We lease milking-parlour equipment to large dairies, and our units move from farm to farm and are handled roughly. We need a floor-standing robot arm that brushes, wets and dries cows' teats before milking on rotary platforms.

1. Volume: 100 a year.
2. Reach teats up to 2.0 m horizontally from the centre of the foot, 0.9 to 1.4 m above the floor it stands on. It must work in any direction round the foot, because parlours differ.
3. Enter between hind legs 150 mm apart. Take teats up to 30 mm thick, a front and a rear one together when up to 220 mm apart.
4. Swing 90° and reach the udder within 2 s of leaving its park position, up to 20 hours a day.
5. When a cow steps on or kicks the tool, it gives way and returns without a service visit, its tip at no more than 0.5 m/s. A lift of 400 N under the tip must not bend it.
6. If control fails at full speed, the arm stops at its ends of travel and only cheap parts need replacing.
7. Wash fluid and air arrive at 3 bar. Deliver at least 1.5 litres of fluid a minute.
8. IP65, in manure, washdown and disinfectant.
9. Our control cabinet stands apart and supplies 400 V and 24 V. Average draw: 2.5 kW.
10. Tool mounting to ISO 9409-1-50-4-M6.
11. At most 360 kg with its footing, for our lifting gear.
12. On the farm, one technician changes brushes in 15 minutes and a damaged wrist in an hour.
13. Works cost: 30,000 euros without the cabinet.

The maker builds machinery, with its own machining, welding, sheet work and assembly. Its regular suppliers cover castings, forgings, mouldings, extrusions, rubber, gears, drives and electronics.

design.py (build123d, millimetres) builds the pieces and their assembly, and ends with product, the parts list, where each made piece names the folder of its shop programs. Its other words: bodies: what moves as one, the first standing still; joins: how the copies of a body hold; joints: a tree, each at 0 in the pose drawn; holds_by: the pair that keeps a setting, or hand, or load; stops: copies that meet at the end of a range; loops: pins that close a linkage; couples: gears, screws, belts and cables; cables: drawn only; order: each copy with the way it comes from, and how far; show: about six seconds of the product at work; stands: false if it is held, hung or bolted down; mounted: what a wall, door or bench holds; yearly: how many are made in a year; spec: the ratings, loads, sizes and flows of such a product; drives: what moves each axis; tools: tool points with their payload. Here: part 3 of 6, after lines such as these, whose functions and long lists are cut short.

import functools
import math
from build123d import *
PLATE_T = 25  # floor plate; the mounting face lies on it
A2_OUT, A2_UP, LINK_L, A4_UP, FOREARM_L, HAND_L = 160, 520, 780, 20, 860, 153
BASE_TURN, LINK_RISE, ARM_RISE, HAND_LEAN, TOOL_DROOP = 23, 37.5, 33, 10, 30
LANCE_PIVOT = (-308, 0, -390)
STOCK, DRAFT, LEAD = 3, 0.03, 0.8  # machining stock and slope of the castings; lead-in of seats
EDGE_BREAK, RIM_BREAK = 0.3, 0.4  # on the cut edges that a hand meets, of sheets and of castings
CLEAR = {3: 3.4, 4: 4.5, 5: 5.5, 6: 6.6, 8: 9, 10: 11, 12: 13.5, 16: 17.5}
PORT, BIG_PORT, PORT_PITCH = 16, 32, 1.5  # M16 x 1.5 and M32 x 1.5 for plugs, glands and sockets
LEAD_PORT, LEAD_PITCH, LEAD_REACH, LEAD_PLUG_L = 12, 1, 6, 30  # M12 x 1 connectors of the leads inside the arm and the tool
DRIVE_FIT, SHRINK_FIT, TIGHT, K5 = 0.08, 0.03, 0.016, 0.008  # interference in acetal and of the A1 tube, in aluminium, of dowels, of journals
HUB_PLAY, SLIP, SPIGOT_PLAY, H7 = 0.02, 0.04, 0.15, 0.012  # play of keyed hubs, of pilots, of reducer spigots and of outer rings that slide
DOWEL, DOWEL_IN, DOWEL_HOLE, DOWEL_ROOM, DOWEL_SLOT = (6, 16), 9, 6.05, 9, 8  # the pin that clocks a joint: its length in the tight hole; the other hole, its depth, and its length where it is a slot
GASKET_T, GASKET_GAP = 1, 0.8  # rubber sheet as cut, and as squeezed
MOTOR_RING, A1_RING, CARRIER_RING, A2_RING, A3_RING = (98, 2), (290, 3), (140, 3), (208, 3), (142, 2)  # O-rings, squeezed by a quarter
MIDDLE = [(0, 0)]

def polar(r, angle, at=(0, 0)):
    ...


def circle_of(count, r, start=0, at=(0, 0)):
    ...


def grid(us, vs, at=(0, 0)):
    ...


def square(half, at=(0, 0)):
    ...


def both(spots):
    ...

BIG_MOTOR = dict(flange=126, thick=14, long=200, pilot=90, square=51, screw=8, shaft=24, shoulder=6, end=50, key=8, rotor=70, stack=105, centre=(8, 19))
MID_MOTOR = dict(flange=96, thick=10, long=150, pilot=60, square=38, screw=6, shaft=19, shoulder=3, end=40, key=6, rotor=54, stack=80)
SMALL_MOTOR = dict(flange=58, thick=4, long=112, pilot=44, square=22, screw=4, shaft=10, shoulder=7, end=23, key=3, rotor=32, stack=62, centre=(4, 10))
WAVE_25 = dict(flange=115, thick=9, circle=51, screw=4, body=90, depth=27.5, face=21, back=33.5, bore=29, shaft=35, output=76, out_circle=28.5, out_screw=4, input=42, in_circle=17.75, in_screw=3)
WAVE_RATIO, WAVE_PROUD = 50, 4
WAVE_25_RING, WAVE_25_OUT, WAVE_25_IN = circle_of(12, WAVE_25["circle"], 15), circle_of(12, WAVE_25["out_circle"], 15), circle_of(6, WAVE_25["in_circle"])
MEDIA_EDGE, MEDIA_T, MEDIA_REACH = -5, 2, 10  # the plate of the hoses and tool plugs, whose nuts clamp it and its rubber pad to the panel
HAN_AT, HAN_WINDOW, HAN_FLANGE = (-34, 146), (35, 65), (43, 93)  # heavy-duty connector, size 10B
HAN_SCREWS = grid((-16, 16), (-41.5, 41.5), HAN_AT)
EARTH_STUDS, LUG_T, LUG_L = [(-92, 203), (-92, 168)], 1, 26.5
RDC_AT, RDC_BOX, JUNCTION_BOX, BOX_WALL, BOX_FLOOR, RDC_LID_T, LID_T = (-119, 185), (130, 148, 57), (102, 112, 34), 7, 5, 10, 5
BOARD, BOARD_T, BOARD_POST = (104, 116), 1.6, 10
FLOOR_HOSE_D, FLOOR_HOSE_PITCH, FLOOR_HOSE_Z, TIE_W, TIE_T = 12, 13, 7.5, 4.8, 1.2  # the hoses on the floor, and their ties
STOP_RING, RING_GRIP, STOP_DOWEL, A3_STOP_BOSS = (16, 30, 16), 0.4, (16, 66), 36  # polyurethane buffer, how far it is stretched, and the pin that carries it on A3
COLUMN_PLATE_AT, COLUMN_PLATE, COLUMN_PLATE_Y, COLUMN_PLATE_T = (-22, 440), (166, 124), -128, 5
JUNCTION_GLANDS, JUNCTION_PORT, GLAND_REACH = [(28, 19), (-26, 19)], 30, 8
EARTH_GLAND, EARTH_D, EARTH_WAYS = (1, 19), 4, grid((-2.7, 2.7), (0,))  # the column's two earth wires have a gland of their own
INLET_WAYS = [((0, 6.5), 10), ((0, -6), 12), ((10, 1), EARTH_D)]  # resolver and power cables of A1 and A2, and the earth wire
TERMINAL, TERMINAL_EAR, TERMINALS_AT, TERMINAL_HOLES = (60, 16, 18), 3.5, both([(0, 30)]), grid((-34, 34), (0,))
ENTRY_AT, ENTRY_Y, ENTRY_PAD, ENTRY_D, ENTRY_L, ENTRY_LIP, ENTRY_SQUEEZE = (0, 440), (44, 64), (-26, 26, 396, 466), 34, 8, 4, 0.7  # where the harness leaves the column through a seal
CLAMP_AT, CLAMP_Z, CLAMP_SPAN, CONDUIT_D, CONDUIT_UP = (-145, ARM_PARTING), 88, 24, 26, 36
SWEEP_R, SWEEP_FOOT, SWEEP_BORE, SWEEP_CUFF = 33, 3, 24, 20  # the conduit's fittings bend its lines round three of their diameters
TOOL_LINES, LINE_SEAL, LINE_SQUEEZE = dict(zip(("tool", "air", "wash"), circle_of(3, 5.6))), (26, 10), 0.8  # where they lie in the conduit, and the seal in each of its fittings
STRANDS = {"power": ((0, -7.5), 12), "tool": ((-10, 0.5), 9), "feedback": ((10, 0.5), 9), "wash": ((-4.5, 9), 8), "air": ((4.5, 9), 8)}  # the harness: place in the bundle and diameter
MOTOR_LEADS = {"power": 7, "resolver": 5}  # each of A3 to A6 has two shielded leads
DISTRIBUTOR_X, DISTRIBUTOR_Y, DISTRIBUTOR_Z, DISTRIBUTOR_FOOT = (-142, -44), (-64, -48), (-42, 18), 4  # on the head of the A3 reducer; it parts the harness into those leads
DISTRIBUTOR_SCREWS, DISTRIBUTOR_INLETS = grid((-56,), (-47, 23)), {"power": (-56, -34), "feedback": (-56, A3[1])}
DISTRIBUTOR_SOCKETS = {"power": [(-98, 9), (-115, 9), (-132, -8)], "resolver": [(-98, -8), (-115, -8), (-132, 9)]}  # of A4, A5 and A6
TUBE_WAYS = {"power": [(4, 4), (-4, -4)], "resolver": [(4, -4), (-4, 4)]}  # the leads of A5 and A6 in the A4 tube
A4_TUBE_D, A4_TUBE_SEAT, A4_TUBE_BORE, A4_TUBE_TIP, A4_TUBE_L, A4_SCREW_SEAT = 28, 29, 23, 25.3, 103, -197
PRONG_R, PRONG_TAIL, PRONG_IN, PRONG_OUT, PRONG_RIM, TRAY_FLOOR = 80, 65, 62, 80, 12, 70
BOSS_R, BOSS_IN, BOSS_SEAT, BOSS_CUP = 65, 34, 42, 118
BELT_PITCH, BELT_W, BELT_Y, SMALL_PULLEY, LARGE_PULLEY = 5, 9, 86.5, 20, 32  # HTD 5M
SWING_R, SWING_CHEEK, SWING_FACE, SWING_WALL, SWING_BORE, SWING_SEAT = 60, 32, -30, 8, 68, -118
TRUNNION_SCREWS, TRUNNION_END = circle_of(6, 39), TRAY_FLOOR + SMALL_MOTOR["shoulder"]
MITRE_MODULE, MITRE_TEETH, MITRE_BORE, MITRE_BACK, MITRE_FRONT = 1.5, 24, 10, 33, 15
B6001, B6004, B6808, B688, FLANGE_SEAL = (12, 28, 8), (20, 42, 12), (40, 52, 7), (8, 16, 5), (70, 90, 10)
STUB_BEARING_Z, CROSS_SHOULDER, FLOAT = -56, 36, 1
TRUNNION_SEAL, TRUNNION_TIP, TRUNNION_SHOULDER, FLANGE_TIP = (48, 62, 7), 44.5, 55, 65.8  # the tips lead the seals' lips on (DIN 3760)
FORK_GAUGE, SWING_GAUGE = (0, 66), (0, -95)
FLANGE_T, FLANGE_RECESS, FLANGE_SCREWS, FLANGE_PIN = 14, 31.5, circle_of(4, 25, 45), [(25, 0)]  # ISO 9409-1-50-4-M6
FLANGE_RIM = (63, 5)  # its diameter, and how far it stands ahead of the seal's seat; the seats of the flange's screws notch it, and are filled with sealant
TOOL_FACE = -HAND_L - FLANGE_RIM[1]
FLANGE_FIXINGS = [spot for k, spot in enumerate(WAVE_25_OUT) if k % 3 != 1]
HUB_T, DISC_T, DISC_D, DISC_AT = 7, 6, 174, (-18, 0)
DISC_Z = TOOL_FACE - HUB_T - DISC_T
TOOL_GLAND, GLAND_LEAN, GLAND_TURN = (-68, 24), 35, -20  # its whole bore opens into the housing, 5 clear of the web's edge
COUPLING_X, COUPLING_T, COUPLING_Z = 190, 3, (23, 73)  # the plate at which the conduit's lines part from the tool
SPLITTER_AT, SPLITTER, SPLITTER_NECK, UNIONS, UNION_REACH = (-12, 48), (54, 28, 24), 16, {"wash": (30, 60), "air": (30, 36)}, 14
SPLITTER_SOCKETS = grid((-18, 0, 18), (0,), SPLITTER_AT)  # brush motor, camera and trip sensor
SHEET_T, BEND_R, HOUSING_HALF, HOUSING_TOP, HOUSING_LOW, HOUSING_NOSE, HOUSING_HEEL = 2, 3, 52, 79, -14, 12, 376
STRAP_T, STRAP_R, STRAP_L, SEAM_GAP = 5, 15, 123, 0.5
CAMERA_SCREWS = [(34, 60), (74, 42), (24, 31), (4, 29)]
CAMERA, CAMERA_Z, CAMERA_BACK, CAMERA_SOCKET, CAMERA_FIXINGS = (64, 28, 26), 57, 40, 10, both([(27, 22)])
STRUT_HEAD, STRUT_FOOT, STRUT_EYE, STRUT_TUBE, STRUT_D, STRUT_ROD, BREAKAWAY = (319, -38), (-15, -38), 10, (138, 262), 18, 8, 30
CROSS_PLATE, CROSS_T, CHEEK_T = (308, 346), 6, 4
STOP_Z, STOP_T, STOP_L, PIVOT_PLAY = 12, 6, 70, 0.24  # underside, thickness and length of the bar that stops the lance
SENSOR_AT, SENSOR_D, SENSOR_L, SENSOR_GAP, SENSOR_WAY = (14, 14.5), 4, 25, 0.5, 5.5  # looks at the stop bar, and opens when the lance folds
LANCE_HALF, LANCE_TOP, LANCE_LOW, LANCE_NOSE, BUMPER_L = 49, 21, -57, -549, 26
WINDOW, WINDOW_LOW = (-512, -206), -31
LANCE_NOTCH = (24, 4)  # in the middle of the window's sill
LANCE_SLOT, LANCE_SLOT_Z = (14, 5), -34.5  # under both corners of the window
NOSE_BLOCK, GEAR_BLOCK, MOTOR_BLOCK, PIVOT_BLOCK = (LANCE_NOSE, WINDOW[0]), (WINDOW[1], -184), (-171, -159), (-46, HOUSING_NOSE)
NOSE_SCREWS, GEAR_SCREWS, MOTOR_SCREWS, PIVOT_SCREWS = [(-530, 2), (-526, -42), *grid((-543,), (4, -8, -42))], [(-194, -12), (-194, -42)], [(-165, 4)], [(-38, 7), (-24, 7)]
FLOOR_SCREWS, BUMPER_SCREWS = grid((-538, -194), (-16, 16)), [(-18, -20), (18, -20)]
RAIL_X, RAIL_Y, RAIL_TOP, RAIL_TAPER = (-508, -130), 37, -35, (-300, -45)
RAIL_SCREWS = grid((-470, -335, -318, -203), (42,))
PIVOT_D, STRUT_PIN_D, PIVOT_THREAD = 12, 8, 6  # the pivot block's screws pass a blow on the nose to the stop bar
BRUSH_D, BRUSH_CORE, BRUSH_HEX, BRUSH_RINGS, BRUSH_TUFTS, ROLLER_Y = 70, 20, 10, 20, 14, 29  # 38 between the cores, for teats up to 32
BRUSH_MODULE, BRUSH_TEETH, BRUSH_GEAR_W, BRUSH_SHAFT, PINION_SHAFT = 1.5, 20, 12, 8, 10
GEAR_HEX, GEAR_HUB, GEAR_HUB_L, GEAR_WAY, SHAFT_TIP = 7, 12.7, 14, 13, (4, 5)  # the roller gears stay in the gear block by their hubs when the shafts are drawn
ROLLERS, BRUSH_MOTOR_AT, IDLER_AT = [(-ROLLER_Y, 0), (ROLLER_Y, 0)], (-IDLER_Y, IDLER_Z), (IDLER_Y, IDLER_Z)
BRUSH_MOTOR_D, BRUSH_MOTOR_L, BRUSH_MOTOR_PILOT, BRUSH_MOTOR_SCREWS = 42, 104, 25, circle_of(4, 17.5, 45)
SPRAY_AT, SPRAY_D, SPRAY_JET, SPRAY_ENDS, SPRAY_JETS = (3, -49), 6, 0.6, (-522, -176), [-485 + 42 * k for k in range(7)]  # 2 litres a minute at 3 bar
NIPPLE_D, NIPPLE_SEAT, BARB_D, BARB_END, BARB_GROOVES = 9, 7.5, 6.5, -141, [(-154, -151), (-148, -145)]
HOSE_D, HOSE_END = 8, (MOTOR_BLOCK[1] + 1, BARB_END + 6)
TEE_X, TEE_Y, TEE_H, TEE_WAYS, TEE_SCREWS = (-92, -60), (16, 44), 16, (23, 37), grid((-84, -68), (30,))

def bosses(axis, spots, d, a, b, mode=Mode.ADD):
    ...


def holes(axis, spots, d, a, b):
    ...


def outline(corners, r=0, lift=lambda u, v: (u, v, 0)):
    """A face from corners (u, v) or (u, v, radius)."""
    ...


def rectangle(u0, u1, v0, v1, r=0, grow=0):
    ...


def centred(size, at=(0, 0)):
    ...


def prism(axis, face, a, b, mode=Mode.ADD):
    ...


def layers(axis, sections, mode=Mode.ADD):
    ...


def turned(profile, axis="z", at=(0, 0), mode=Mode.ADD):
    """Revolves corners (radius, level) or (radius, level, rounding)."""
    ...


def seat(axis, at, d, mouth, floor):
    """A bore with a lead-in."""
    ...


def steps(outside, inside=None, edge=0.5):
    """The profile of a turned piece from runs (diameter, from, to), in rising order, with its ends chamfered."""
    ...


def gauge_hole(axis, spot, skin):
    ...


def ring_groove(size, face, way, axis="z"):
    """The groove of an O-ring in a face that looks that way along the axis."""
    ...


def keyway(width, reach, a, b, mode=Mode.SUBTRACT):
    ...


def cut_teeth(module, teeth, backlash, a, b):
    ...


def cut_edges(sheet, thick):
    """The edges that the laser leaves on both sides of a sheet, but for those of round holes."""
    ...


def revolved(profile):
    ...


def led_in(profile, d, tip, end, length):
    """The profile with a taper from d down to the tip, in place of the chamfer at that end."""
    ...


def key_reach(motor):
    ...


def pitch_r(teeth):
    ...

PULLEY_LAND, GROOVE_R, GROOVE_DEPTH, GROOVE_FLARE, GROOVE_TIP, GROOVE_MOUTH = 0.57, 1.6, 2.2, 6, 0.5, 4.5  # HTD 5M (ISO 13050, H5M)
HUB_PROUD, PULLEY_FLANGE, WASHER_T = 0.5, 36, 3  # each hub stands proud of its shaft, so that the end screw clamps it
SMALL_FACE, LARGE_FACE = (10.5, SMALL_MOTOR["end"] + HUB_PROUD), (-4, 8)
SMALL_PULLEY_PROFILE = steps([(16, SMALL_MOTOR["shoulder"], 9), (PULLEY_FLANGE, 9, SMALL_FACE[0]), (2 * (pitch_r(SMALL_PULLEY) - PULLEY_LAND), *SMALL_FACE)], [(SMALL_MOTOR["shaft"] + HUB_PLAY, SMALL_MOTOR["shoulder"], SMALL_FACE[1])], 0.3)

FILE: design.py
LARGE_PULLEY_PROFILE = steps([(2 * (pitch_r(LARGE_PULLEY) - PULLEY_LAND), *LARGE_FACE), (57, LARGE_FACE[1], 9.5)], [(WAVE_25["input"] + SLIP, LARGE_FACE[0], 0), (24, 0, 9.5)], 0.3)


def groove_face(teeth):
    """A round root, flanks that flare and rounded tips, open to the outside."""
    rim, flare = pitch_r(teeth) - PULLEY_LAND, math.radians(GROOVE_FLARE)
    apex, mouth = rim - GROOVE_DEPTH + GROOVE_R - GROOVE_R / math.sin(flare), math.sqrt(rim ** 2 - (GROOVE_MOUTH / 2) ** 2)
    half = [(mouth, (mouth - apex) * math.tan(flare), GROOVE_TIP), (mouth, GROOVE_MOUTH / 2 + GROOVE_R), (rim + 2 * GROOVE_R, GROOVE_MOUTH / 2 + GROOVE_R)]
    return outline([(apex, 0, GROOVE_R), *((u, -v, *r) for u, v, *r in half), *half[::-1]])


def grooves(teeth, a, b):
    for k in range(teeth):
        prism("z", Rot(0, 0, 360 * k / teeth) * groove_face(teeth), a, b, Mode.SUBTRACT)


def make_small_pulley():
    with BuildPart() as pulley:
        turned(SMALL_PULLEY_PROFILE)
        grooves(SMALL_PULLEY, *SMALL_FACE)
        keyway(SMALL_MOTOR["key"], key_reach(SMALL_MOTOR), SMALL_MOTOR["shoulder"], SMALL_FACE[1])
    return pulley.part


def make_pulley_flange():  # clamps a small pulley and keeps its belt on
    with BuildPart() as flange:
        bosses("z", MIDDLE, PULLEY_FLANGE, 0, WASHER_T)
        holes("z", MIDDLE, CLEAR[4], 0, WASHER_T)
    return flange.part


def make_large_pulley():
    with BuildPart() as pulley:
        turned(LARGE_PULLEY_PROFILE)
        grooves(LARGE_PULLEY, *LARGE_FACE)
        holes("z", WAVE_25_IN, CLEAR[3], 0, 10)
    return pulley.part


SWING_ROOM, SWING_RELIEF = SWING_SEAT + 46, BOSS_R + 1.5
SWING_BORES = [(WAVE_25["body"], SWING_SEAT, SWING_SEAT + WAVE_25["depth"] + 2), (60, SWING_SEAT + WAVE_25["depth"] + 2, SWING_ROOM),
               (B6004[1] + H7, SWING_ROOM, STUB_BEARING_Z + B6004[2] + FLOAT), (39, STUB_BEARING_Z + B6004[2] + FLOAT, -20)]

def make_swing_body():
    with BuildPart() as body:
        turned(SWING_PROFILE)
        for side in (-1, 1):
            holes("y", MIDDLE, 2 * SWING_RELIEF, side * SWING_CHEEK, side * (SWING_R + 1))
        seat("y", (0, 0), WAVE_25["output"] + SLIP, -SWING_CHEEK, SWING_FACE)
        seat("y", (0, 0), SWING_BORE, SWING_CHEEK, SWING_FACE + SWING_WALL)
        holes("y", WAVE_25_OUT, CLEAR[4], SWING_FACE, SWING_FACE + SWING_WALL)
        holes("y", TRUNNION_SCREWS, 4, SWING_CHEEK - 12, SWING_CHEEK)
        holes("z", WAVE_25_RING, 4, SWING_SEAT, SWING_SEAT + 12)
        gauge_hole("x", SWING_GAUGE, -SWING_R)
    return body.part


def bore_step(d, a, b, lead):
    return [(d / 2, b), (d / 2, a + lead), (d / 2 + lead, a)] if lead else [(d / 2, b), (d / 2, a)]


SWING_PROFILE = [(SWING_R - 1, SWING_SEAT), (SWING_R, SWING_SEAT + 1), (SWING_R, SWING_R - 4, SWING_R - 8), (0, SWING_R - 4), (0, SWING_BORES[-1][2]),
                 *(corner for bore, lead in zip(SWING_BORES[::-1], (0, LEAD, 0, LEAD)) for corner in bore_step(*bore, lead))]
CAP_START, CAP_END = BOSS_SEAT - 2, TRUNNION_SHOULDER + B6808[2] + 3
SEAL_END = CAP_START + 1 + TRUNNION_SEAL[2]
# The A5 reducer's bearing locates the swing body; the outer ring of the trunnion's bearing slides in the cap
TRUNNION = [(TRUNNION_TIP / 2, z) if (r, z) == (TRUNNION_SEAL[0] / 2, TRUNNION_SHOULDER) else (r, z) for r, z in
            steps([(SWING_BORE - SLIP, SWING_CHEEK - 3, SWING_CHEEK), (88, SWING_CHEEK, SWING_CHEEK + 7), (TRUNNION_SEAL[0], SWING_CHEEK + 7, SEAL_END + 2), (TRUNNION_SEAL[0], TRUNNION_SHOULDER, TRUNNION_SHOULDER),
                   (B6808[0] + K5, TRUNNION_SHOULDER, TRUNNION_SHOULDER + B6808[2] + 1), (B6808[0] - 1, TRUNNION_SHOULDER + B6808[2] + 1, TRUNNION_END)],
                  [(B6001[1] + H7, SWING_CHEEK - 3, CROSS_SHOULDER + B6001[2]), (24, CROSS_SHOULDER + B6001[2], TRUNNION_END - B6001[2]), (B6001[1] + H7, TRUNNION_END - B6001[2], TRUNNION_END)])]
BEARING_CAP = steps([(WAVE_25["body"] - SLIP, CAP_START, BOSS_SEAT), (WAVE_25["flange"], BOSS_SEAT, BOSS_SEAT + WAVE_25["thick"]), (72, BOSS_SEAT + WAVE_25["thick"], CAP_END)],
                    [(TRUNNION_SEAL[1], CAP_START, SEAL_END), (B6808[1] + H7, SEAL_END, CAP_END)])
SHAFT_END, MITRE_END, END_TAP = TRAY_FLOOR + SMALL_MOTOR["end"], MITRE_FRONT + HUB_PROUD, 13
CROSS_SHAFT = steps([(MITRE_BORE - HUB_PLAY, MITRE_END, MITRE_BACK), (16, MITRE_BACK, CROSS_SHOULDER), (B6001[0] + K5, CROSS_SHOULDER, TRUNNION_END), (SMALL_MOTOR["shaft"], TRUNNION_END, SHAFT_END)])
STUB_FOOT = SWING_SEAT + WAVE_25["back"]
INPUT_STUB = steps([(WAVE_25["bore"] - SLIP, STUB_FOOT - 3, STUB_FOOT), (WAVE_25["input"], STUB_FOOT, STUB_FOOT + 5), (25, STUB_FOOT + 5, STUB_BEARING_Z), (B6004[0] + K5, STUB_BEARING_Z, -MITRE_BACK),
                    (MITRE_BORE - HUB_PLAY, -MITRE_BACK, -MITRE_END)])
RING_TOP = SWING_SEAT - WAVE_25["thick"]
SEAL_RING = steps([(108, 1 - HAND_L, RING_TOP - 3), (2 * SWING_R - 2, RING_TOP - 3, RING_TOP)], [(FLANGE_SEAL[1], 1 - HAND_L, RING_TOP)])
TOOL_FLANGE = led_in(steps([(FLANGE_SEAL[0], -HAND_L, FLANGE_T - HAND_L), (WAVE_25["shaft"] + 5 - SLIP, FLANGE_T - HAND_L, FLANGE_T - HAND_L + 1.5)]), FLANGE_SEAL[0], FLANGE_TIP, -HAND_L, 4)
KEY_SLOT = (3, 11, 1.8)  # DIN 6885 key 3 x 3: width, length, depth in the shaft


def key_slot(z):
    with BuildSketch(Plane.YZ.offset(5 - KEY_SLOT[2])) as slot:
        with Locations((0, z)):
            SlotOverall(KEY_SLOT[1], KEY_SLOT[0], rotation=90)
    extrude(slot.sketch, amount=3, mode=Mode.SUBTRACT)


MITRE_KEY, PULLEY_KEY = (MITRE_FRONT + MITRE_BACK) / 2 - 1, (TRUNNION_END + SHAFT_END) / 2 + 1


def make_trunnion():
    with BuildPart() as trunnion:
        turned(TRUNNION)
        holes("z", TRUNNION_SCREWS, CLEAR[4], SWING_CHEEK, SWING_CHEEK + 3)
        holes("z", TRUNNION_SCREWS, 7.5, SWING_CHEEK + 3, SWING_CHEEK + 7)
    return trunnion.part


def make_bearing_cap():
    with BuildPart() as cap:
        turned(BEARING_CAP)
        holes("z", WAVE_25_RING, CLEAR[4], BOSS_SEAT, CAP_END)
    return cap.part


def make_cross_shaft():
    with BuildPart() as shaft:
        turned(CROSS_SHAFT)
        key_slot(MITRE_KEY)
        key_slot(PULLEY_KEY)
        holes("z", MIDDLE, 4, MITRE_END, MITRE_END + END_TAP)
        holes("z", MIDDLE, 4, SHAFT_END - END_TAP, SHAFT_END)
    return shaft.part


def make_input_stub():
    with BuildPart() as stub:
        turned(INPUT_STUB)
        key_slot(-MITRE_KEY)
        holes("z", MIDDLE, 4, -MITRE_END - END_TAP, -MITRE_END)
        holes("z", WAVE_25_IN, CLEAR[3], STUB_FOOT, STUB_FOOT + 5)
    return stub.part


def make_seal_ring():
    with BuildPart() as ring:
        turned(SEAL_RING)
        holes("z", WAVE_25_RING, CLEAR[4], RING_TOP - 3, RING_TOP)
        holes("z", WAVE_25_RING, 8, -HAND_L, RING_TOP - 3)
    return ring.part


def make_tool_flange():
    with BuildPart() as flange:
        turned(TOOL_FLANGE)
        turned(steps([(FLANGE_RIM[0], TOOL_FACE, 2 - HAND_L)]))
        seat("z", (0, 0), FLANGE_RECESS, TOOL_FACE, TOOL_FACE + 6)
        holes("z", FLANGE_SCREWS, 6, TOOL_FACE, FLANGE_T - HAND_L)
        holes("z", FLANGE_PIN, 6 - TIGHT, TOOL_FACE, 8 - HAND_L)
        holes("z", FLANGE_FIXINGS, CLEAR[4], TOOL_FACE, FLANGE_T - HAND_L)
        holes("z", FLANGE_FIXINGS, 7.5, TOOL_FACE, 8 - HAND_L)
    return flange.part


# ---- Tool adapter and housing
ADAPTER_HUB = steps([(FLANGE_RECESS - SLIP, DISC_Z + 2, DISC_Z + DISC_T), (FLANGE_SEAL[0], DISC_Z + DISC_T, TOOL_FACE), (FLANGE_RECESS - SLIP, TOOL_FACE, TOOL_FACE + 5)], [(20, DISC_Z + 2, TOOL_FACE + 5)])
HUB_MARK = (0, TOOL_FACE - HUB_T / 2)


def make_adapter_hub():
    with BuildPart() as hub:
        turned(ADAPTER_HUB)
        holes("z", FLANGE_SCREWS, CLEAR[6], DISC_Z, TOOL_FACE)
        holes("z", FLANGE_PIN, DOWEL_HOLE, DISC_Z, TOOL_FACE)
        gauge_hole("x", HUB_MARK, -FLANGE_SEAL[0] / 2)
    return hub.part


def make_adapter_disc():
    with BuildPart() as disc:
        bosses("z", [DISC_AT], DISC_D, 0, DISC_T)
        holes("z", MIDDLE, FLANGE_RECESS + 0.3, 0, DISC_T)
        holes("z", FLANGE_SCREWS, CLEAR[6], 0, DISC_T)
        holes("z", FLANGE_PIN, DOWEL_HOLE + 0.05, 0, DISC_T)
        holes("z", [TOOL_GLAND], BIG_PORT, 0, DISC_T)
    return disc.part


def under_disc(z):
    """The x at which the disc's underside passes that height of the tool."""
    return (DISC_Z - LANCE_PIVOT[2] - z * math.cos(math.radians(TOOL_DROOP))) / math.sin(math.radians(TOOL_DROOP))


def channel(half, top, spans, side):
    """A sheet bent down on both sides: its web over the spans, and the two side faces."""
    low, outer = top - BEND_R - SHEET_T, BEND_R + SHEET_T
    for a, b in spans:
        prism("x", outline([(-half, low - 1), (-half, top, outer), (half, top, outer), (half, low - 1), (half - SHEET_T, low - 1), (half - SHEET_T, top - SHEET_T, BEND_R), (SHEET_T - half, top - SHEET_T, BEND_R), (SHEET_T - half, low - 1)]), a, b)
    for way in (-1, 1):
        prism("y", side, way * (half - SHEET_T), way * half)


HOUSING_FOLD, LANCE_FOLD = HOUSING_TOP - BEND_R - SHEET_T, LANCE_TOP - BEND_R - SHEET_T
HOUSING_WEB, LANCE_WEBS = [(HOUSING_NOSE + 1, under_disc(HOUSING_TOP) - 1)], [(LANCE_NOSE, WINDOW[0]), (WINDOW[1], -16)]
HOUSING_HOLES, LANCE_HOLES = [(CAMERA_SCREWS, CLEAR[5]), (MIDDLE, PIVOT_D + PIVOT_PLAY)], [([*NOSE_SCREWS, *GEAR_SCREWS, *MOTOR_SCREWS, STRUT_FOOT], CLEAR[5]), (PIVOT_SCREWS, CLEAR[PIVOT_THREAD]), (MIDDLE, PIVOT_D + PIVOT_PLAY)]


def housing_side():
    return outline([(HOUSING_NOSE, HOUSING_FOLD), (under_disc(HOUSING_FOLD), HOUSING_FOLD), (under_disc(20), 20), (HOUSING_HEEL, HOUSING_LOW, 3), (-20, HOUSING_LOW, 13)])


def lance_side():
    front, back, low, _ = centred((LANCE_NOTCH[0], 2 * LANCE_NOTCH[1]), (sum(WINDOW) / 2, WINDOW_LOW))
    sill = [(WINDOW[0], WINDOW_LOW, 14), (front, WINDOW_LOW), (front, low, 3), (back, low, 3), (back, WINDOW_LOW), (WINDOW[1], WINDOW_LOW, 14)]
    return outline([(LANCE_NOSE, LANCE_FOLD), (WINDOW[0], LANCE_FOLD), *sill, (WINDOW[1], LANCE_FOLD), (6, LANCE_FOLD, 4), (29, -21, 4), (15, LANCE_LOW, 4), (LANCE_NOSE, LANCE_LOW)])


def lance_slots():
    half_l, half_h = LANCE_SLOT[0] / 2, LANCE_SLOT[1] / 2
    return [rectangle(x - half_l, x + half_l, LANCE_SLOT_Z - half_h, LANCE_SLOT_Z + half_h, 2) for x in WINDOW]


def make_tool_housing():
    with BuildPart() as housing:
        channel(HOUSING_HALF, HOUSING_TOP, HOUSING_WEB, housing_side())
        chamfer([edge for edge in cut_edges(housing, SHEET_T) if not math.isclose(edge.center().Z, HOUSING_FOLD)], EDGE_BREAK)
        for spots, d in HOUSING_HOLES:
            holes("y", spots, d, -HOUSING_HALF, HOUSING_HALF)
    return housing.part


def make_lance_shell():
    with BuildPart() as shell:
        channel(LANCE_HALF, LANCE_TOP, LANCE_WEBS, lance_side())
        for slot in lance_slots():
            prism("y", slot, -LANCE_HALF, LANCE_HALF, Mode.SUBTRACT)
        chamfer([edge for edge in cut_edges(shell, SHEET_T) if edge.center().Z < LANCE_FOLD - EDGE_BREAK], EDGE_BREAK)  # runs on over the bends
        prism("z", rectangle(*LANCE_WEBS[0], -SEAM_GAP / 2, SEAM_GAP / 2), LANCE_FOLD, LANCE_TOP, Mode.SUBTRACT)  # root gap of the nose's weld
        for spots, d in LANCE_HOLES:
            holes("y", spots, d, -LANCE_HALF, LANCE_HALF)
    return shell.part


def make_hinge_strap():
    with BuildPart() as strap:
        with BuildSketch():
            with Locations((STRAP_L / 2, 0)):
                SlotCenterToCenter(STRAP_L, 2 * STRAP_R)
            Circle((PIVOT_D + PIVOT_PLAY) / 2, mode=Mode.SUBTRACT)
            with Locations((STRAP_L, 0)):
                Circle(2.5, mode=Mode.SUBTRACT)  # plug weld
        extrude(amount=STRAP_T)
    return strap.part


def make_cross_plate():
    with BuildPart() as plate:
        prism("z", rectangle(*CROSS_PLATE, -HOUSING_HALF, HOUSING_HALF, 2), -CROSS_T, 0)
        with BuildSketch(Plane.XY.offset(-CROSS_T)):
            with Locations(*both([(sum(CROSS_PLATE) / 2, FLANGE_SCREWS[0][1])])):  # key holes for the flange screws
                SlotOverall(24, 12)
        extrude(amount=CROSS_T, mode=Mode.SUBTRACT)
    return plate.part


def make_strut_cheek():
    top = HOUSING_LOW - CROSS_T
    with BuildPart() as cheek:
        prism("z", outline([(CROSS_PLATE[0], top), (373, top, 3), (373, -30, 3), (CROSS_PLATE[0], -53, 11)]), 0, CHEEK_T)
        holes("z", [STRUT_HEAD], STRUT_PIN_D + 0.2, 0, CHEEK_T)
    return cheek.part


def make_stop_bar():  # the pivot block meets its edge at rest, and its underside when folded
    half = HOUSING_HALF - SHEET_T
    with BuildPart() as bar:
        prism("z", rectangle(HOUSING_NOSE, HOUSING_NOSE + STOP_L, -half, half), 0, STOP_T)
    return bar.part


def liner_face(half, low, top):
    return outline([(-half, low), (half, low), (half, top, BEND_R + 1), (-half, top, BEND_R + 1)])


def side_holes(spots, half, thread=5):
    for way in (-1, 1):
        holes("y", spots, thread, way * (half - 14), way * half)


HOLDER_HALF, HOLDER_TOP, HOLDER_WEB = HOUSING_HALF - SHEET_T, CAMERA_Z + CAMERA[1] / 2 + SHEET_T, [(HOUSING_NOSE + 1, 84)]


def holder_side():
    (front, back), fold = HOLDER_WEB[0], HOLDER_TOP - BEND_R - SHEET_T
    return outline([(front, fold), (back, fold), (back, 23.5, 4), (-4, 23.5, 3)])


def make_camera_holder():
    """The camera hangs flat under its web, in the open air, and its sides take the 6 W on to the housing: a rise of about 15 K."""
    with BuildPart() as holder:
        channel(HOLDER_HALF, HOLDER_TOP, HOLDER_WEB, holder_side())
        holes("y", CAMERA_SCREWS, CLEAR[5], -HOLDER_HALF, HOLDER_HALF)
        holes("z", CAMERA_FIXINGS, CLEAR[4], HOLDER_TOP - SHEET_T, HOLDER_TOP)
    return holder.part


def make_coupling_plate():
    with BuildPart() as plate:
        prism("z", rectangle(-HOLDER_HALF, HOLDER_HALF, *COUPLING_Z), 0, COUPLING_T)
        holes("z", [SPLITTER_AT, *UNIONS.values()], PORT + 0.3, 0, COUPLING_T)
    return plate.part


# ---- Lance
INNER_HALF, INNER_TOP, INNER_LOW = LANCE_HALF - SHEET_T, LANCE_TOP - SHEET_T - 0.3, LANCE_LOW + SHEET_T


PIVOT_BORE, PIVOT_REBATE = PIVOT_D + 0.2, BEND_R + 0.5


def pivot_face():
    swing = math.radians(BREAKAWAY)
    heel = lambda x: (x, (STOP_Z - x * math.sin(swing)) / math.cos(swing))  # meets the stop bar when the lance is folded
    return outline([(PIVOT_BLOCK[0], -16), (26, -16), heel(26), (*heel(PIVOT_BLOCK[1]), 6.5), (PIVOT_BLOCK[1], INNER_TOP), (PIVOT_BLOCK[0], INNER_TOP)])


def pivot_rebate():
    """Clears the bend of the shell."""
    return rectangle(PIVOT_BLOCK[0] - 10, PIVOT_BLOCK[1] + 10, LANCE_FOLD - 0.5, LANCE_FOLD + 14, 7)


def make_pivot_block():
    with BuildPart() as block:
        prism("y", pivot_face(), -INNER_HALF, INNER_HALF)
        for way in (-1, 1):
            prism("y", pivot_rebate(), way * (INNER_HALF - PIVOT_REBATE), way * INNER_HALF, Mode.SUBTRACT)
        holes("y", MIDDLE, PIVOT_BORE, -INNER_HALF, INNER_HALF)
        side_holes(PIVOT_SCREWS, INNER_HALF, PIVOT_THREAD)
        holes("x", [SENSOR_AT], SENSOR_D + 0.2, *PIVOT_BLOCK)
        holes("x", [SENSOR_AT], SENSOR_WAY, PIVOT_BLOCK[0], PIVOT_BLOCK[1] - SENSOR_L - 2)
    return block.part


RAIL_W = INNER_HALF - RAIL_Y
RAIL_TAPS = [(x, RAIL_W / 2) for x, _ in RAIL_SCREWS]


def rail_face():
    (front, back), (knee, tip) = RAIL_X, RAIL_TAPER
    return outline([(front, INNER_LOW), (back, INNER_LOW), (back, RAIL_TOP), (knee, RAIL_TOP), (front, tip)])


def make_lance_rail():
    with BuildPart() as rail:
        prism("z", rail_face(), 0, RAIL_W)
        holes("z", GEAR_SCREWS[1:], CLEAR[5], 0, RAIL_W)
        holes("y", RAIL_TAPS, 4, INNER_LOW, INNER_LOW + 10)
    return rail.part


def notched_face():
    """The liner of a block that passes over the rails and their welds."""
    half = [(RAIL_Y, INNER_LOW), (RAIL_Y, RAIL_TOP + 4.5, 4.2), (INNER_HALF, RAIL_TOP + 4.5), (INNER_HALF, INNER_TOP, BEND_R + 1)]
    return outline(half + [(-y, *rest) for y, *rest in half[::-1]])


def lance_block(face, span, side_screws):
    prism("x", face, *span)
    side_holes(side_screws, INNER_HALF)
    for spot in FLOOR_SCREWS:
        if span[0] < spot[0] < span[1]:
            holes("z", [spot], 5, INNER_LOW, INNER_LOW + 14)


def make_nose_block():
    face = NOSE_BLOCK[1]
    with BuildPart() as block:
        lance_block(liner_face(INNER_HALF, INNER_LOW, INNER_TOP), NOSE_BLOCK, NOSE_SCREWS)
        holes("x", ROLLERS, B688[1] - DRIVE_FIT, face - B688[2], face)
        holes("x", ROLLERS, 13, face - B688[2] - 3, face)
        holes("x", [SPRAY_AT], SPRAY_D + 0.2, SPRAY_ENDS[0] - 3, face)
        holes("x", BUMPER_SCREWS, 5, LANCE_NOSE, LANCE_NOSE + 16)
    return block.part


IDLER_PIN = (MOTOR_BLOCK[0] - 28.5, 28)  # foot and length: the motor block keeps it in its blind hole


def make_gear_block():
    with BuildPart() as block:
        lance_block(notched_face(), GEAR_BLOCK, GEAR_SCREWS[:1])
        side_holes(GEAR_SCREWS[1:], RAIL_Y)
        holes("x", ROLLERS, B688[1] - DRIVE_FIT, GEAR_BLOCK[0], GEAR_BLOCK[0] + B688[2])
        holes("x", ROLLERS, GEAR_WAY, *GEAR_BLOCK)
        holes("x", [IDLER_AT], BRUSH_SHAFT - DRIVE_FIT, IDLER_PIN[0], GEAR_BLOCK[1])
        holes("x", [SPRAY_AT], SPRAY_D + 0.2, *GEAR_BLOCK)
    return block.part


BRUSH_MOTOR_FIXINGS = [(BRUSH_MOTOR_AT[0] + u, BRUSH_MOTOR_AT[1] + v) for u, v in BRUSH_MOTOR_SCREWS]


def make_motor_block():
    with BuildPart() as block:
        lance_block(notched_face(), MOTOR_BLOCK, MOTOR_SCREWS)
        holes("x", [BRUSH_MOTOR_AT], BRUSH_MOTOR_PILOT + 0.1, MOTOR_BLOCK[1] - 3, MOTOR_BLOCK[1])
        holes("x", [BRUSH_MOTOR_AT], PINION_SHAFT + 4, *MOTOR_BLOCK)
        holes("x", BRUSH_MOTOR_FIXINGS, CLEAR[4], *MOTOR_BLOCK)
        holes("x", BRUSH_MOTOR_FIXINGS, 7.5, MOTOR_BLOCK[0], MOTOR_BLOCK[0] + 5)
        holes("x", [SPRAY_AT], NIPPLE_SEAT, *MOTOR_BLOCK)
    return block.part


BUMPER_EDGE, BUMPER_GRIP = 12, 10


def bumper_face():
    return rectangle(-LANCE_HALF, LANCE_HALF, LANCE_LOW, LANCE_TOP, BUMPER_EDGE + 1)


def make_nose_bumper():
    with BuildPart() as bumper:
        prism("x", bumper_face(), LANCE_NOSE - BUMPER_L, LANCE_NOSE)
        fillet(bumper.faces().sort_by(Axis.X)[0].edges(), BUMPER_EDGE)
        holes("x", BUMPER_SCREWS, CLEAR[5], LANCE_NOSE - BUMPER_GRIP, LANCE_NOSE)
        holes("x", BUMPER_SCREWS, 10, LANCE_NOSE - BUMPER_L, LANCE_NOSE - BUMPER_GRIP)
    return bumper.part


def make_under_plate():
    with BuildPart() as plate:
        prism("z", rectangle(LANCE_NOSE + 0.5, -50, 0.5 - INNER_HALF, INNER_HALF - 0.5, 2), 0, SHEET_T)
        holes("z", FLOOR_SCREWS, CLEAR[5], 0, SHEET_T)
        holes("z", TEE_SCREWS + both(RAIL_SCREWS), CLEAR[4], 0, SHEET_T)
        with BuildSketch():
            with Locations(*grid((-460, -360, -260), (-22, 22))):  # drains
                SlotOverall(92, 28)
        extrude(amount=SHEET_T, mode=Mode.SUBTRACT)
        chamfer(cut_edges(plate, SHEET_T), EDGE_BREAK)
    return plate.part


GEAR_X = GEAR_BLOCK[1] + 0.5
BRUSH_GEAR_D, BRUSH_BACKLASH = BRUSH_MODULE * (BRUSH_TEETH + 2), 0.15


GEAR_BLANK = steps([(BRUSH_GEAR_D, 0, BRUSH_GEAR_W)])
HUB_BLANK = steps([(GEAR_HUB, -GEAR_HUB_L, 0), (BRUSH_GEAR_D, 0, BRUSH_GEAR_W)])
PINION_KEY = dict(SMALL_MOTOR, shaft=PINION_SHAFT)


def hexagon(across):
    return outline(circle_of(6, across / math.sqrt(3)))


def brush_gear(blank, bore):
    turned(blank)
    cut_teeth(BRUSH_MODULE, BRUSH_TEETH, BRUSH_BACKLASH, 0, BRUSH_GEAR_W)
    prism("z", bore, -GEAR_HUB_L, BRUSH_GEAR_W, Mode.SUBTRACT)


def make_brush_gear():
    with BuildPart() as gear:
        brush_gear(HUB_BLANK, hexagon(GEAR_HEX + 0.1))
    return gear.part


def make_brush_pinion():
    with BuildPart() as gear:
        brush_gear(GEAR_BLANK, Face(Wire.make_circle((PINION_SHAFT + HUB_PLAY) / 2)))
        keyway(PINION_KEY["key"], key_reach(PINION_KEY), 0, BRUSH_GEAR_W)
    return gear.part


def make_idler_gear():
    with BuildPart() as gear:
        brush_gear(GEAR_BLANK, Face(Wire.make_circle(BRUSH_SHAFT / 2 + 0.05)))
    return gear.part


ROLLER_SHAFT, HEX_START = (WINDOW[0] - B688[2] - 1, *WINDOW, GEAR_X + BRUSH_GEAR_W - 0.5), GEAR_X - GEAR_HUB_L - 1


def make_roller_shaft():
    """Pressed into the nose bearing and free in the other, so that it comes out with the nose block when the rollers are changed. Its tip finds the gear's bore again."""
    with BuildPart() as shaft:
        turned(led_in(steps([(BRUSH_SHAFT + K5, *ROLLER_SHAFT[0:3:2]), (BRUSH_SHAFT - HUB_PLAY, *ROLLER_SHAFT[2:])]), BRUSH_SHAFT - HUB_PLAY, SHAFT_TIP[0], ROLLER_SHAFT[3], SHAFT_TIP[1]))
        prism("z", hexagon(BRUSH_HEX), *ROLLER_SHAFT[1:3])
        prism("z", Face(Wire.make_circle(BRUSH_HEX), [hexagon(GEAR_HEX).outer_wire()]), HEX_START, ROLLER_SHAFT[3], Mode.SUBTRACT)
    return shaft.part


def make_spray_tube():
    with BuildPart() as tube:
        bosses("x", MIDDLE, SPRAY_D, *SPRAY_ENDS)
        holes("x", MIDDLE, SPRAY_D - 2, *SPRAY_ENDS)
        holes("z", [(x, 0) for x in SPRAY_JETS], SPRAY_JET, 0, SPRAY_D)
    return tube.part


SOCKET_D = SPRAY_D + 0.1
NIPPLE = steps([(NIPPLE_D, GEAR_X, MOTOR_BLOCK[0]), (NIPPLE_SEAT + DRIVE_FIT, *MOTOR_BLOCK), (BARB_D, MOTOR_BLOCK[1], BARB_END)], edge=0.4)


def make_spray_nipple():  # its collar lies between the gear block and the motor block
    with BuildPart() as nipple:
        turned(NIPPLE)
        turned([(0, GEAR_X), (SOCKET_D / 2, GEAR_X), (SOCKET_D / 2, SPRAY_ENDS[1]), (0, SPRAY_ENDS[1] + SOCKET_D / 2 / math.tan(math.radians(70)))], mode=Mode.SUBTRACT)
        holes("z", MIDDLE, SPRAY_D - 2, GEAR_X, BARB_END)
        for a, b in BARB_GROOVES:
            turned([(SPRAY_D / 2, a), (NIPPLE_D, a), (NIPPLE_D, b), (SPRAY_D / 2, b)], mode=Mode.SUBTRACT)
    return nipple.part


PIVOT_HALF = HOUSING_HALF + STRAP_T


def tapped_pin(d, half, thread=5, depth=14):
    with BuildPart() as pin:
        turned(steps([(d, -half, half)]))
        for way in (-1, 1):
            holes("z", MIDDLE, thread, way * (half - depth), way * half)
    return pin.part


def make_pivot_pin():
    return tapped_pin(PIVOT_D, PIVOT_HALF)


def make_strut_pin():
    return tapped_pin(STRUT_PIN_D, INNER_HALF)


FORK_HALF = STRUT_EYE / 2 + 0.5 + CHEEK_T


def make_cheek_pin():  # flush with the cheeks, so that the adapter's screws pass it
    return tapped_pin(STRUT_PIN_D, FORK_HALF, 5, FORK_HALF)


# ---- Bought parts
HEADS = {3: (5.5, 2.5), 4: (7, 3), 5: (8.5, 4), 6: (10, 5), 8: (13, 6), 10: (16, 8), 12: (18, 10)}
BUTTONS = {4: (7.6, 2.2, 2.5), 5: (9.5, 2.75, 3), 6: (10.5, 3.3, 4), 8: (14, 4.4, 5)}


@functools.cache
def screw(standard, d, length):
    shank = [(0, -length), (d / 2 - 0.5, -length), (d / 2, 0.5 - length), (d / 2, 0)]
    with BuildPart() as piece:
        if standard == "ISO4762":
            head, key = HEADS[d]
            turned([*shank, (head / 2, 0), (head / 2, 0.9 * d), (head / 2 - 0.1 * d, d), (0, d)])
            prism("z", hexagon(key), d / 2, d, Mode.SUBTRACT)
        elif standard == "ISO7380":
            head, high, key = BUTTONS[d]
            turned([*shank, (head / 2, 0), (head / 2, 0.15 * high), (0.42 * head, 0.55 * high), (0.22 * head, high), (0, high)])
            prism("z", hexagon(key), high / 3, high, Mode.SUBTRACT)
        else:
            turned([*shank, (0, 0)])
            prism("z", hexagon(1.5 * d), 0, 0.625 * d)
    return piece.part


@functools.cache
def sleeve(bore, d, length, start=0):
    return revolved([(bore / 2, start), (d / 2, start), (d / 2, start + length), (bore / 2, start + length)])


def buffer_ring(size):
    return sleeve(size[0] - RING_GRIP, *size[1:])


def raceway(size, play):
    bore, d, width = size
    land, floor = (bore / 2 + share * (d - bore) + play for share in (0.16, 0.12))
    return [(land, 0), (land, width / 3 + play), (floor, width / 3 + play), (floor, 2 * width / 3 - play), (land, 2 * width / 3 - play), (land, width)]


def inner_ring(size):
    return revolved([(size[0] / 2, 0), *raceway(size, 0), (size[0] / 2, size[2])])


def outer_ring(size):
    return revolved([(size[1] / 2, 0), *raceway(size, 0.05), (size[1] / 2, size[2])])


def make_shaft_seal(size):
    bore, d, width = size[0] / 2, size[1] / 2, size[2]
    return revolved([(bore, 0), (d, 0), (d, width), (d - 2, width), (d - 2, 2), (bore + 2.5, 2), (bore + 2.5, width - 2), (bore, width - 2)])


def make_dowel(d, length):
    return revolved(steps([(d, 0, length)], edge=0.1 * d))


def fitting(runs, bore=0, thread=PORT, reach=8, across=None):
    """A round fitting on a threaded stub: runs (diameter, length) above its hexagon."""
    across, profile, z = across or thread + 5, [], 5
    for d, length in runs:
        profile, z = profile + [(d / 2, z), (d / 2, z + length - 0.5), (d / 2 - 0.6, z + length)], z + length
    turned([(bore / 2, -reach), (thread / 2, -reach), (thread / 2, 1), (runs[0][0] / 2 - 2, 1), (runs[0][0] / 2 - 2, 5), *profile, (bore / 2, z)])
    prism("z", hexagon(across), 0, 5)
    if bore:
        holes("z", MIDDLE, bore, 0, 5)


def round_fitting(*args, **words):
    with BuildPart() as piece:
        fitting(*args, **words)
    return piece.part


def make_panel_plug():
    return round_fitting([(24, 18), (20, 22), (14, 14)], reach=MEDIA_REACH)


def make_earth_gland():
    with BuildPart() as gland:
        fitting([(19, 14)], reach=GLAND_REACH)
        holes("z", EARTH_WAYS, EARTH_D, -GLAND_REACH, 19)
    return gland.part


def make_angled_plug():
    with BuildPart() as plug:
        fitting([(20, 8)])
        with Locations((0, 0, 18)):
            Box(22, 24, 18)
        turned([(0, -12), (10.5, -12), (10.5, -38), (12, -39), (12, -66), (9.5, -68), (9.5, -82), (7, -88), (0, -88)], "y", (0, 18))
    return plug.part


def swept(angle):
    """The place at which a conduit fitting's bend ends. It leans toward -x."""
    return Pos(-SWEEP_R, 0, SWEEP_FOOT) * Rot(0, -angle, 0) * Pos(SWEEP_R, 0, 0)


def conduit_fitting(angle, reach):
    bend = lambda d: Pos(0, 0, SWEEP_FOOT) * Face(Wire.make_circle(d / 2))
    with BuildPart() as body:
        bosses("z", MIDDLE, BIG_PORT, -reach, 0)
        prism("z", hexagon(38), 0, SWEEP_FOOT)
        revolve(bend(BIG_PORT), Axis((-SWEEP_R, 0, SWEEP_FOOT), (0, -1, 0)), angle)
        revolve(bend(SWEEP_BORE), Axis((-SWEEP_R, 0, SWEEP_FOOT), (0, -1, 0)), angle, mode=Mode.SUBTRACT)
        add(swept(angle) * sleeve(CONDUIT_D, BIG_PORT, SWEEP_CUFF))
        holes("z", MIDDLE, SWEEP_BORE, -reach, SWEEP_FOOT)
        holes("z", MIDDLE, LINE_SEAL[0], -reach, LINE_SEAL[1] - reach)
    return body.part


def make_conduit_seal():
    with BuildPart() as seal:
        turned(steps([(LINE_SEAL[0] + 2 * LINE_SQUEEZE, 0, LINE_SEAL[1])]))
        for name, spot in TOOL_LINES.items():
            holes("z", [spot], STRANDS[name][1], 0, LINE_SEAL[1])
    return seal.part


def make_lead_plug():
    return round_fitting([(14, LEAD_PLUG_L - 12), (10, 7)], thread=LEAD_PORT, reach=LEAD_REACH, across=14)

def make_distributor():
    (_, back), (low, high) = DISTRIBUTOR_X, DISTRIBUTOR_Z
    with BuildPart() as box:
        prism("x", rectangle(*DISTRIBUTOR_Y, low, high, 2), *DISTRIBUTOR_X)
        prism("x", rectangle(*DISTRIBUTOR_Y, low - 10, high + 10, 2), back - DISTRIBUTOR_FOOT, back)
        holes("x", DISTRIBUTOR_SCREWS, CLEAR[4], back - DISTRIBUTOR_FOOT, back)
        holes("y", sum(DISTRIBUTOR_SOCKETS.values(), []), LEAD_PORT, DISTRIBUTOR_Y[1] - LEAD_REACH - 1, DISTRIBUTOR_Y[1])
        for name, spot in DISTRIBUTOR_INLETS.items():
            holes("y", [spot], STRANDS[name][1], DISTRIBUTOR_Y[1] - 8, DISTRIBUTOR_Y[1])
    return box.part


def make_harness_grommet():
    with BuildPart() as grommet:
        bosses("z", MIDDLE, A4_TUBE_BORE, -7, 3)
        for name, spots in TUBE_WAYS.items():
            holes("z", spots, MOTOR_LEADS[name], -7, 3)
    return grommet.part


def make_tool_splitter():
    front = COUPLING_X - SPLITTER[2]
    with BuildPart() as splitter:
        prism("x", rectangle(*centred(SPLITTER[:2], SPLITTER_AT), 4), front, COUPLING_X)
        bosses("x", [SPLITTER_AT], PORT, COUPLING_X, COUPLING_X + SPLITTER_NECK)
        holes("x", SPLITTER_SOCKETS, LEAD_PORT, front, front + LEAD_REACH + 1)
    return splitter.part


TOOL_PLUG_L, TOOL_PLUG_GRIP = 42, 8


def make_tool_plug():
    with BuildPart() as plug:
        turned(steps([(20, 0, 30), (14, 30, TOOL_PLUG_L)]))
        holes("z", MIDDLE, PORT, 0, TOOL_PLUG_GRIP)
    return plug.part


def make_oil_plug():
    with BuildPart() as plug:
        turned([(0, -12), (PORT / 2, -12), (PORT / 2, 0), (10.5, 0), (10.5, 3), (0, 3)])
        prism("z", hexagon(8), -4.5, 3, Mode.SUBTRACT)
    return plug.part


def make_o_ring(size):
    with BuildPart() as ring:
        Torus(sum(size) / 2, size[1] / 2)
    return ring.part


def make_junction_grommet():
    length = COLUMN_PLATE_T + GASKET_GAP + BOX_FLOOR
    with BuildPart() as grommet:
        bosses("z", MIDDLE, JUNCTION_PORT, 0, length)
        for spot, d in INLET_WAYS:
            holes("z", [spot], d, 0, length)
    return grommet.part


def make_harness_seal(lip=0):
    with BuildPart() as seal:
        turned([(0, -ENTRY_L), (ENTRY_D / 2 - 1, -ENTRY_L), (ENTRY_D / 2 + ENTRY_SQUEEZE, 2 - ENTRY_L), (ENTRY_D / 2 + ENTRY_SQUEEZE, 0), (0, 0)])
        if lip:
            bosses("z", MIDDLE, ENTRY_D + 2 * lip, 0, lip)
        for spot, d in STRANDS.values():
            holes("z", [spot], d, -ENTRY_L, lip)
    return seal.part


def make_terminal_strip(poles, pitch):
    with BuildPart() as strip:
        prism("z", rectangle(*centred((TERMINAL[0] + 16, TERMINAL[1])), 2), 0, TERMINAL_EAR)
        prism("z", rectangle(*centred(TERMINAL)), 0, TERMINAL[2])
        holes("z", grid([pitch * (k + 0.5 - poles / 2) for k in range(poles)], (-4, 4)), 0.6 * pitch, TERMINAL[2] - 5, TERMINAL[2])
        holes("z", TERMINAL_HOLES, CLEAR[3], 0, TERMINAL_EAR)
    return strip.part


def make_earth_lug():
    with BuildPart() as lug:
        bosses("z", MIDDLE, 12, 0, LUG_T)
        prism("z", rectangle(0, 16, -2.8, 2.8), 0, LUG_T)
        bosses("x", [(0, 3.5)], 6.7, 13, LUG_L)
        holes("z", MIDDLE, 6.4, 0, LUG_T)
    return lug.part


TEE_Z = INNER_LOW + TEE_H / 2


def make_hose_tee():
    with BuildPart() as tee:
        prism("z", rectangle(*TEE_X, *TEE_Y, 2), INNER_LOW, INNER_LOW + TEE_H)
        holes("x", grid(TEE_WAYS, (TEE_Z,)), HOSE_D, TEE_X[1] - 6, TEE_X[1])
        holes("x", [(TEE_WAYS[0], TEE_Z)], HOSE_D, TEE_X[0], TEE_X[0] + 6)
        holes("z", TEE_SCREWS, 4, INNER_LOW, INNER_LOW + 8)
    return tee.part


def make_buffer():
    return revolved([(0, -18), (5, -18), (5, 0), (15, 0), (15, 14), (20, 16), (20, 36, 5), (7, 40), (6, 46), (0, 46)])


def make_anchor():
    with BuildPart() as anchor:
        turned([(0, -PLATE_T), (8, -PLATE_T), (8, 0), (17, 0), (17, 3), (8, 3), (8, 23), (7, 24), (0, 24)])
        prism("z", hexagon(24), 3, 17)
    return anchor.part


def make_power_plug():
    with BuildPart() as plug:
        prism("z", rectangle(*centred(HAN_FLANGE), 4), 0, 4)
        prism("z", rectangle(-21, 21, -34, 34, 5), 4, 24)
        layers("z", [(24, rectangle(-19, 19, -33, 33, 6)), (78, rectangle(-18, 18, -26, 26, 6))])
        prism("z", hexagon(30), 78, 86)
        turned([(0, 86), (14, 86), (14, 100, 5), (0, 100)])
        prism("z", rectangle(-14, 14, -27, 27, 2), -16, 0)  # insert
        holes("z", [(u - HAN_AT[0], v - HAN_AT[1]) for u, v in HAN_SCREWS], CLEAR[4], 0, 4)
    return plug.part


def make_cable_tie():
    half, r = FLOOR_HOSE_PITCH / 2, FLOOR_HOSE_D / 2 - 0.3  # drawn tight
    with BuildPart() as tie:
        for grow, mode in ((TIE_T, Mode.ADD), (0, Mode.SUBTRACT)):
            prism("z", rectangle(-half - r, half + r, -r, r, r - 0.5, grow), -TIE_W / 2, TIE_W / 2, mode)
        prism("z", rectangle(-3, 3, -r - 5, -r - TIE_T / 2), -4, 4)  # its lock
    return tie.part


def make_standoff():
    with BuildPart() as post:
        prism("z", hexagon(5.5), 0, BOARD_POST)
        bosses("z", MIDDLE, 3, -4.5, 0)
        holes("z", MIDDLE, 3, BOARD_POST - 6, BOARD_POST)
    return post.part


def motor_rooms(m):
    """Where stack, brake and resolver lie behind the flange: (front, back) of each."""
    stack = (-m["thick"] - 8, -m["thick"] - 8 - m["stack"])
    rest = m["long"] + stack[1]
    return stack, (stack[1] - 0.15 * rest, stack[1] - 0.55 * rest), (stack[1] - 0.6 * rest, stack[1] - 0.85 * rest)


MOTOR_SOCKETS, SOCKET_Z = grid((-8, 22), (BIG_MOTOR["flange"] / 2 + 15,)), -146
MOTOR_CAP_AT, MOTOR_CAP = (8, -21), (8, 5, 12, 1.5)  # on the leak hole behind the shaft seal: its stem and its head
MID_SOCKETS, MID_SOCKET_Z = grid((-9, 9), (-MID_MOTOR["flange"] / 2 - 11,)), -83


def motor_housing(m):
    half, cap = m["flange"] / 2, 0.72 * m["long"]
    stack, brake, resolver = motor_rooms(m)
    notch = m["square"] - HEADS[m["screw"]][0] / 2 - 1.5
    corner = [(half, notch - 4), (notch + 2, notch - 0.5), (notch - 0.5, notch + 2), (notch - 4, half)] if m is BIG_MOTOR else [(half, 2 * notch - half + 2), (2 * notch - half + 2, half)]
    with BuildPart() as housing:
        prism("z", rectangle(-half, half, -half, half, half / 5), -m["thick"], 0)
        prism("z", outline([polar(v, 90 * k + 90, polar(u, 90 * k)) for k in range(4) for u, v in corner]), -cap, -m["thick"])
        end = half + 2 if m is BIG_MOTOR else 0.92 * half
        turned([(0, -m["long"]), (end - 3, -m["long"]), (end, 3 - m["long"]), (end, -cap), (0, -cap)])
        bosses("z", MIDDLE, m["pilot"] - SLIP, 0, 2.5)
        holes("z", square(m["square"]), CLEAR[m["screw"]], -m["thick"], 0)
        holes("z", MIDDLE, 0.8 * m["flange"], resolver[1], stack[0] + 4)
        holes("z", MIDDLE, m["shaft"] + 4.1, stack[0], 3)
        if m is MID_MOTOR:  # power and resolver sockets
            prism("z", rectangle(-18, 18, -half - 20, 4 - half, 3), MID_SOCKET_Z - 18, MID_SOCKET_Z)
            holes("z", MID_SOCKETS, LEAD_PORT, MID_SOCKET_Z - LEAD_REACH - 1, MID_SOCKET_Z)
        if m is BIG_MOTOR:
            ring_groove(MOTOR_RING, 0, 1)
            for x, y in MOTOR_SOCKETS:  # power and resolver sockets
                prism("z", rectangle(x - 12, x + 12, half - 8, y + 12, 6), SOCKET_Z - 30, SOCKET_Z)
            holes("z", MOTOR_SOCKETS, PORT, SOCKET_Z - 10, SOCKET_Z)
            holes("y", [MOTOR_CAP_AT], MOTOR_CAP[0], half - MOTOR_CAP[1] - 1, half)
            for x in (-1, 1):  # ribs beside the rating plate
                prism("z", rectangle(x * 22, x * 34, half - 1, half + 3), -cap + 40, -m["thick"] - 14)
                prism("z", rectangle(-half - 3, 1 - half, x * 22, x * 34), -cap + 20, -m["thick"] - 14)
    return housing.part


def make_motor_cap():
    stem, reach, head, high = MOTOR_CAP
    return revolved(steps([(stem + DRIVE_FIT, -reach, 0), (head, 0, high)]))


def motor_stator(m):
    return sleeve(m["rotor"] + 1.5, 0.8 * m["flange"], m["stack"], motor_rooms(m)[0][1])


def motor_brake(m):
    front, back = motor_rooms(m)[1]
    return sleeve(m["shaft"] + 5, 0.8 * m["flange"], front - back, back)


def motor_resolver(m):
    front, back = motor_rooms(m)[2]
    return sleeve(m["shaft"] + 5, 0.5 * m["flange"], front - back, back)


def motor_rotor(m):
    stack, _, resolver = motor_rooms(m)
    with BuildPart() as rotor:
        turned(steps([(m["shaft"] + 4, resolver[1] + 1, stack[1]), (m["rotor"], stack[1], stack[0]), (m["shaft"] + 4, stack[0], m["shoulder"]), (m["shaft"], m["shoulder"], m["end"])]))
        keyway(m["key"], key_reach(m) - 0.2, m["shoulder"] + 2, m["end"] - 2, Mode.ADD)
        if "centre" in m:
            holes("z", MIDDLE, m["centre"][0], m["end"] - m["centre"][1], m["end"])
    return rotor.part


def wave_housing(w):
    with BuildPart() as case:
        turned(steps([(w["body"], -w["depth"], 0), (w["flange"], 0, w["thick"]), (w["body"], w["thick"], w["face"] - WAVE_PROUD)], [(w["shaft"] + 0.9, -w["depth"], 2), (w["output"] + 0.9, 2, w["face"] - WAVE_PROUD)], LEAD))
        holes("z", circle_of(12, w["circle"], 15), CLEAR[w["screw"]], 0, w["thick"])
    return case.part
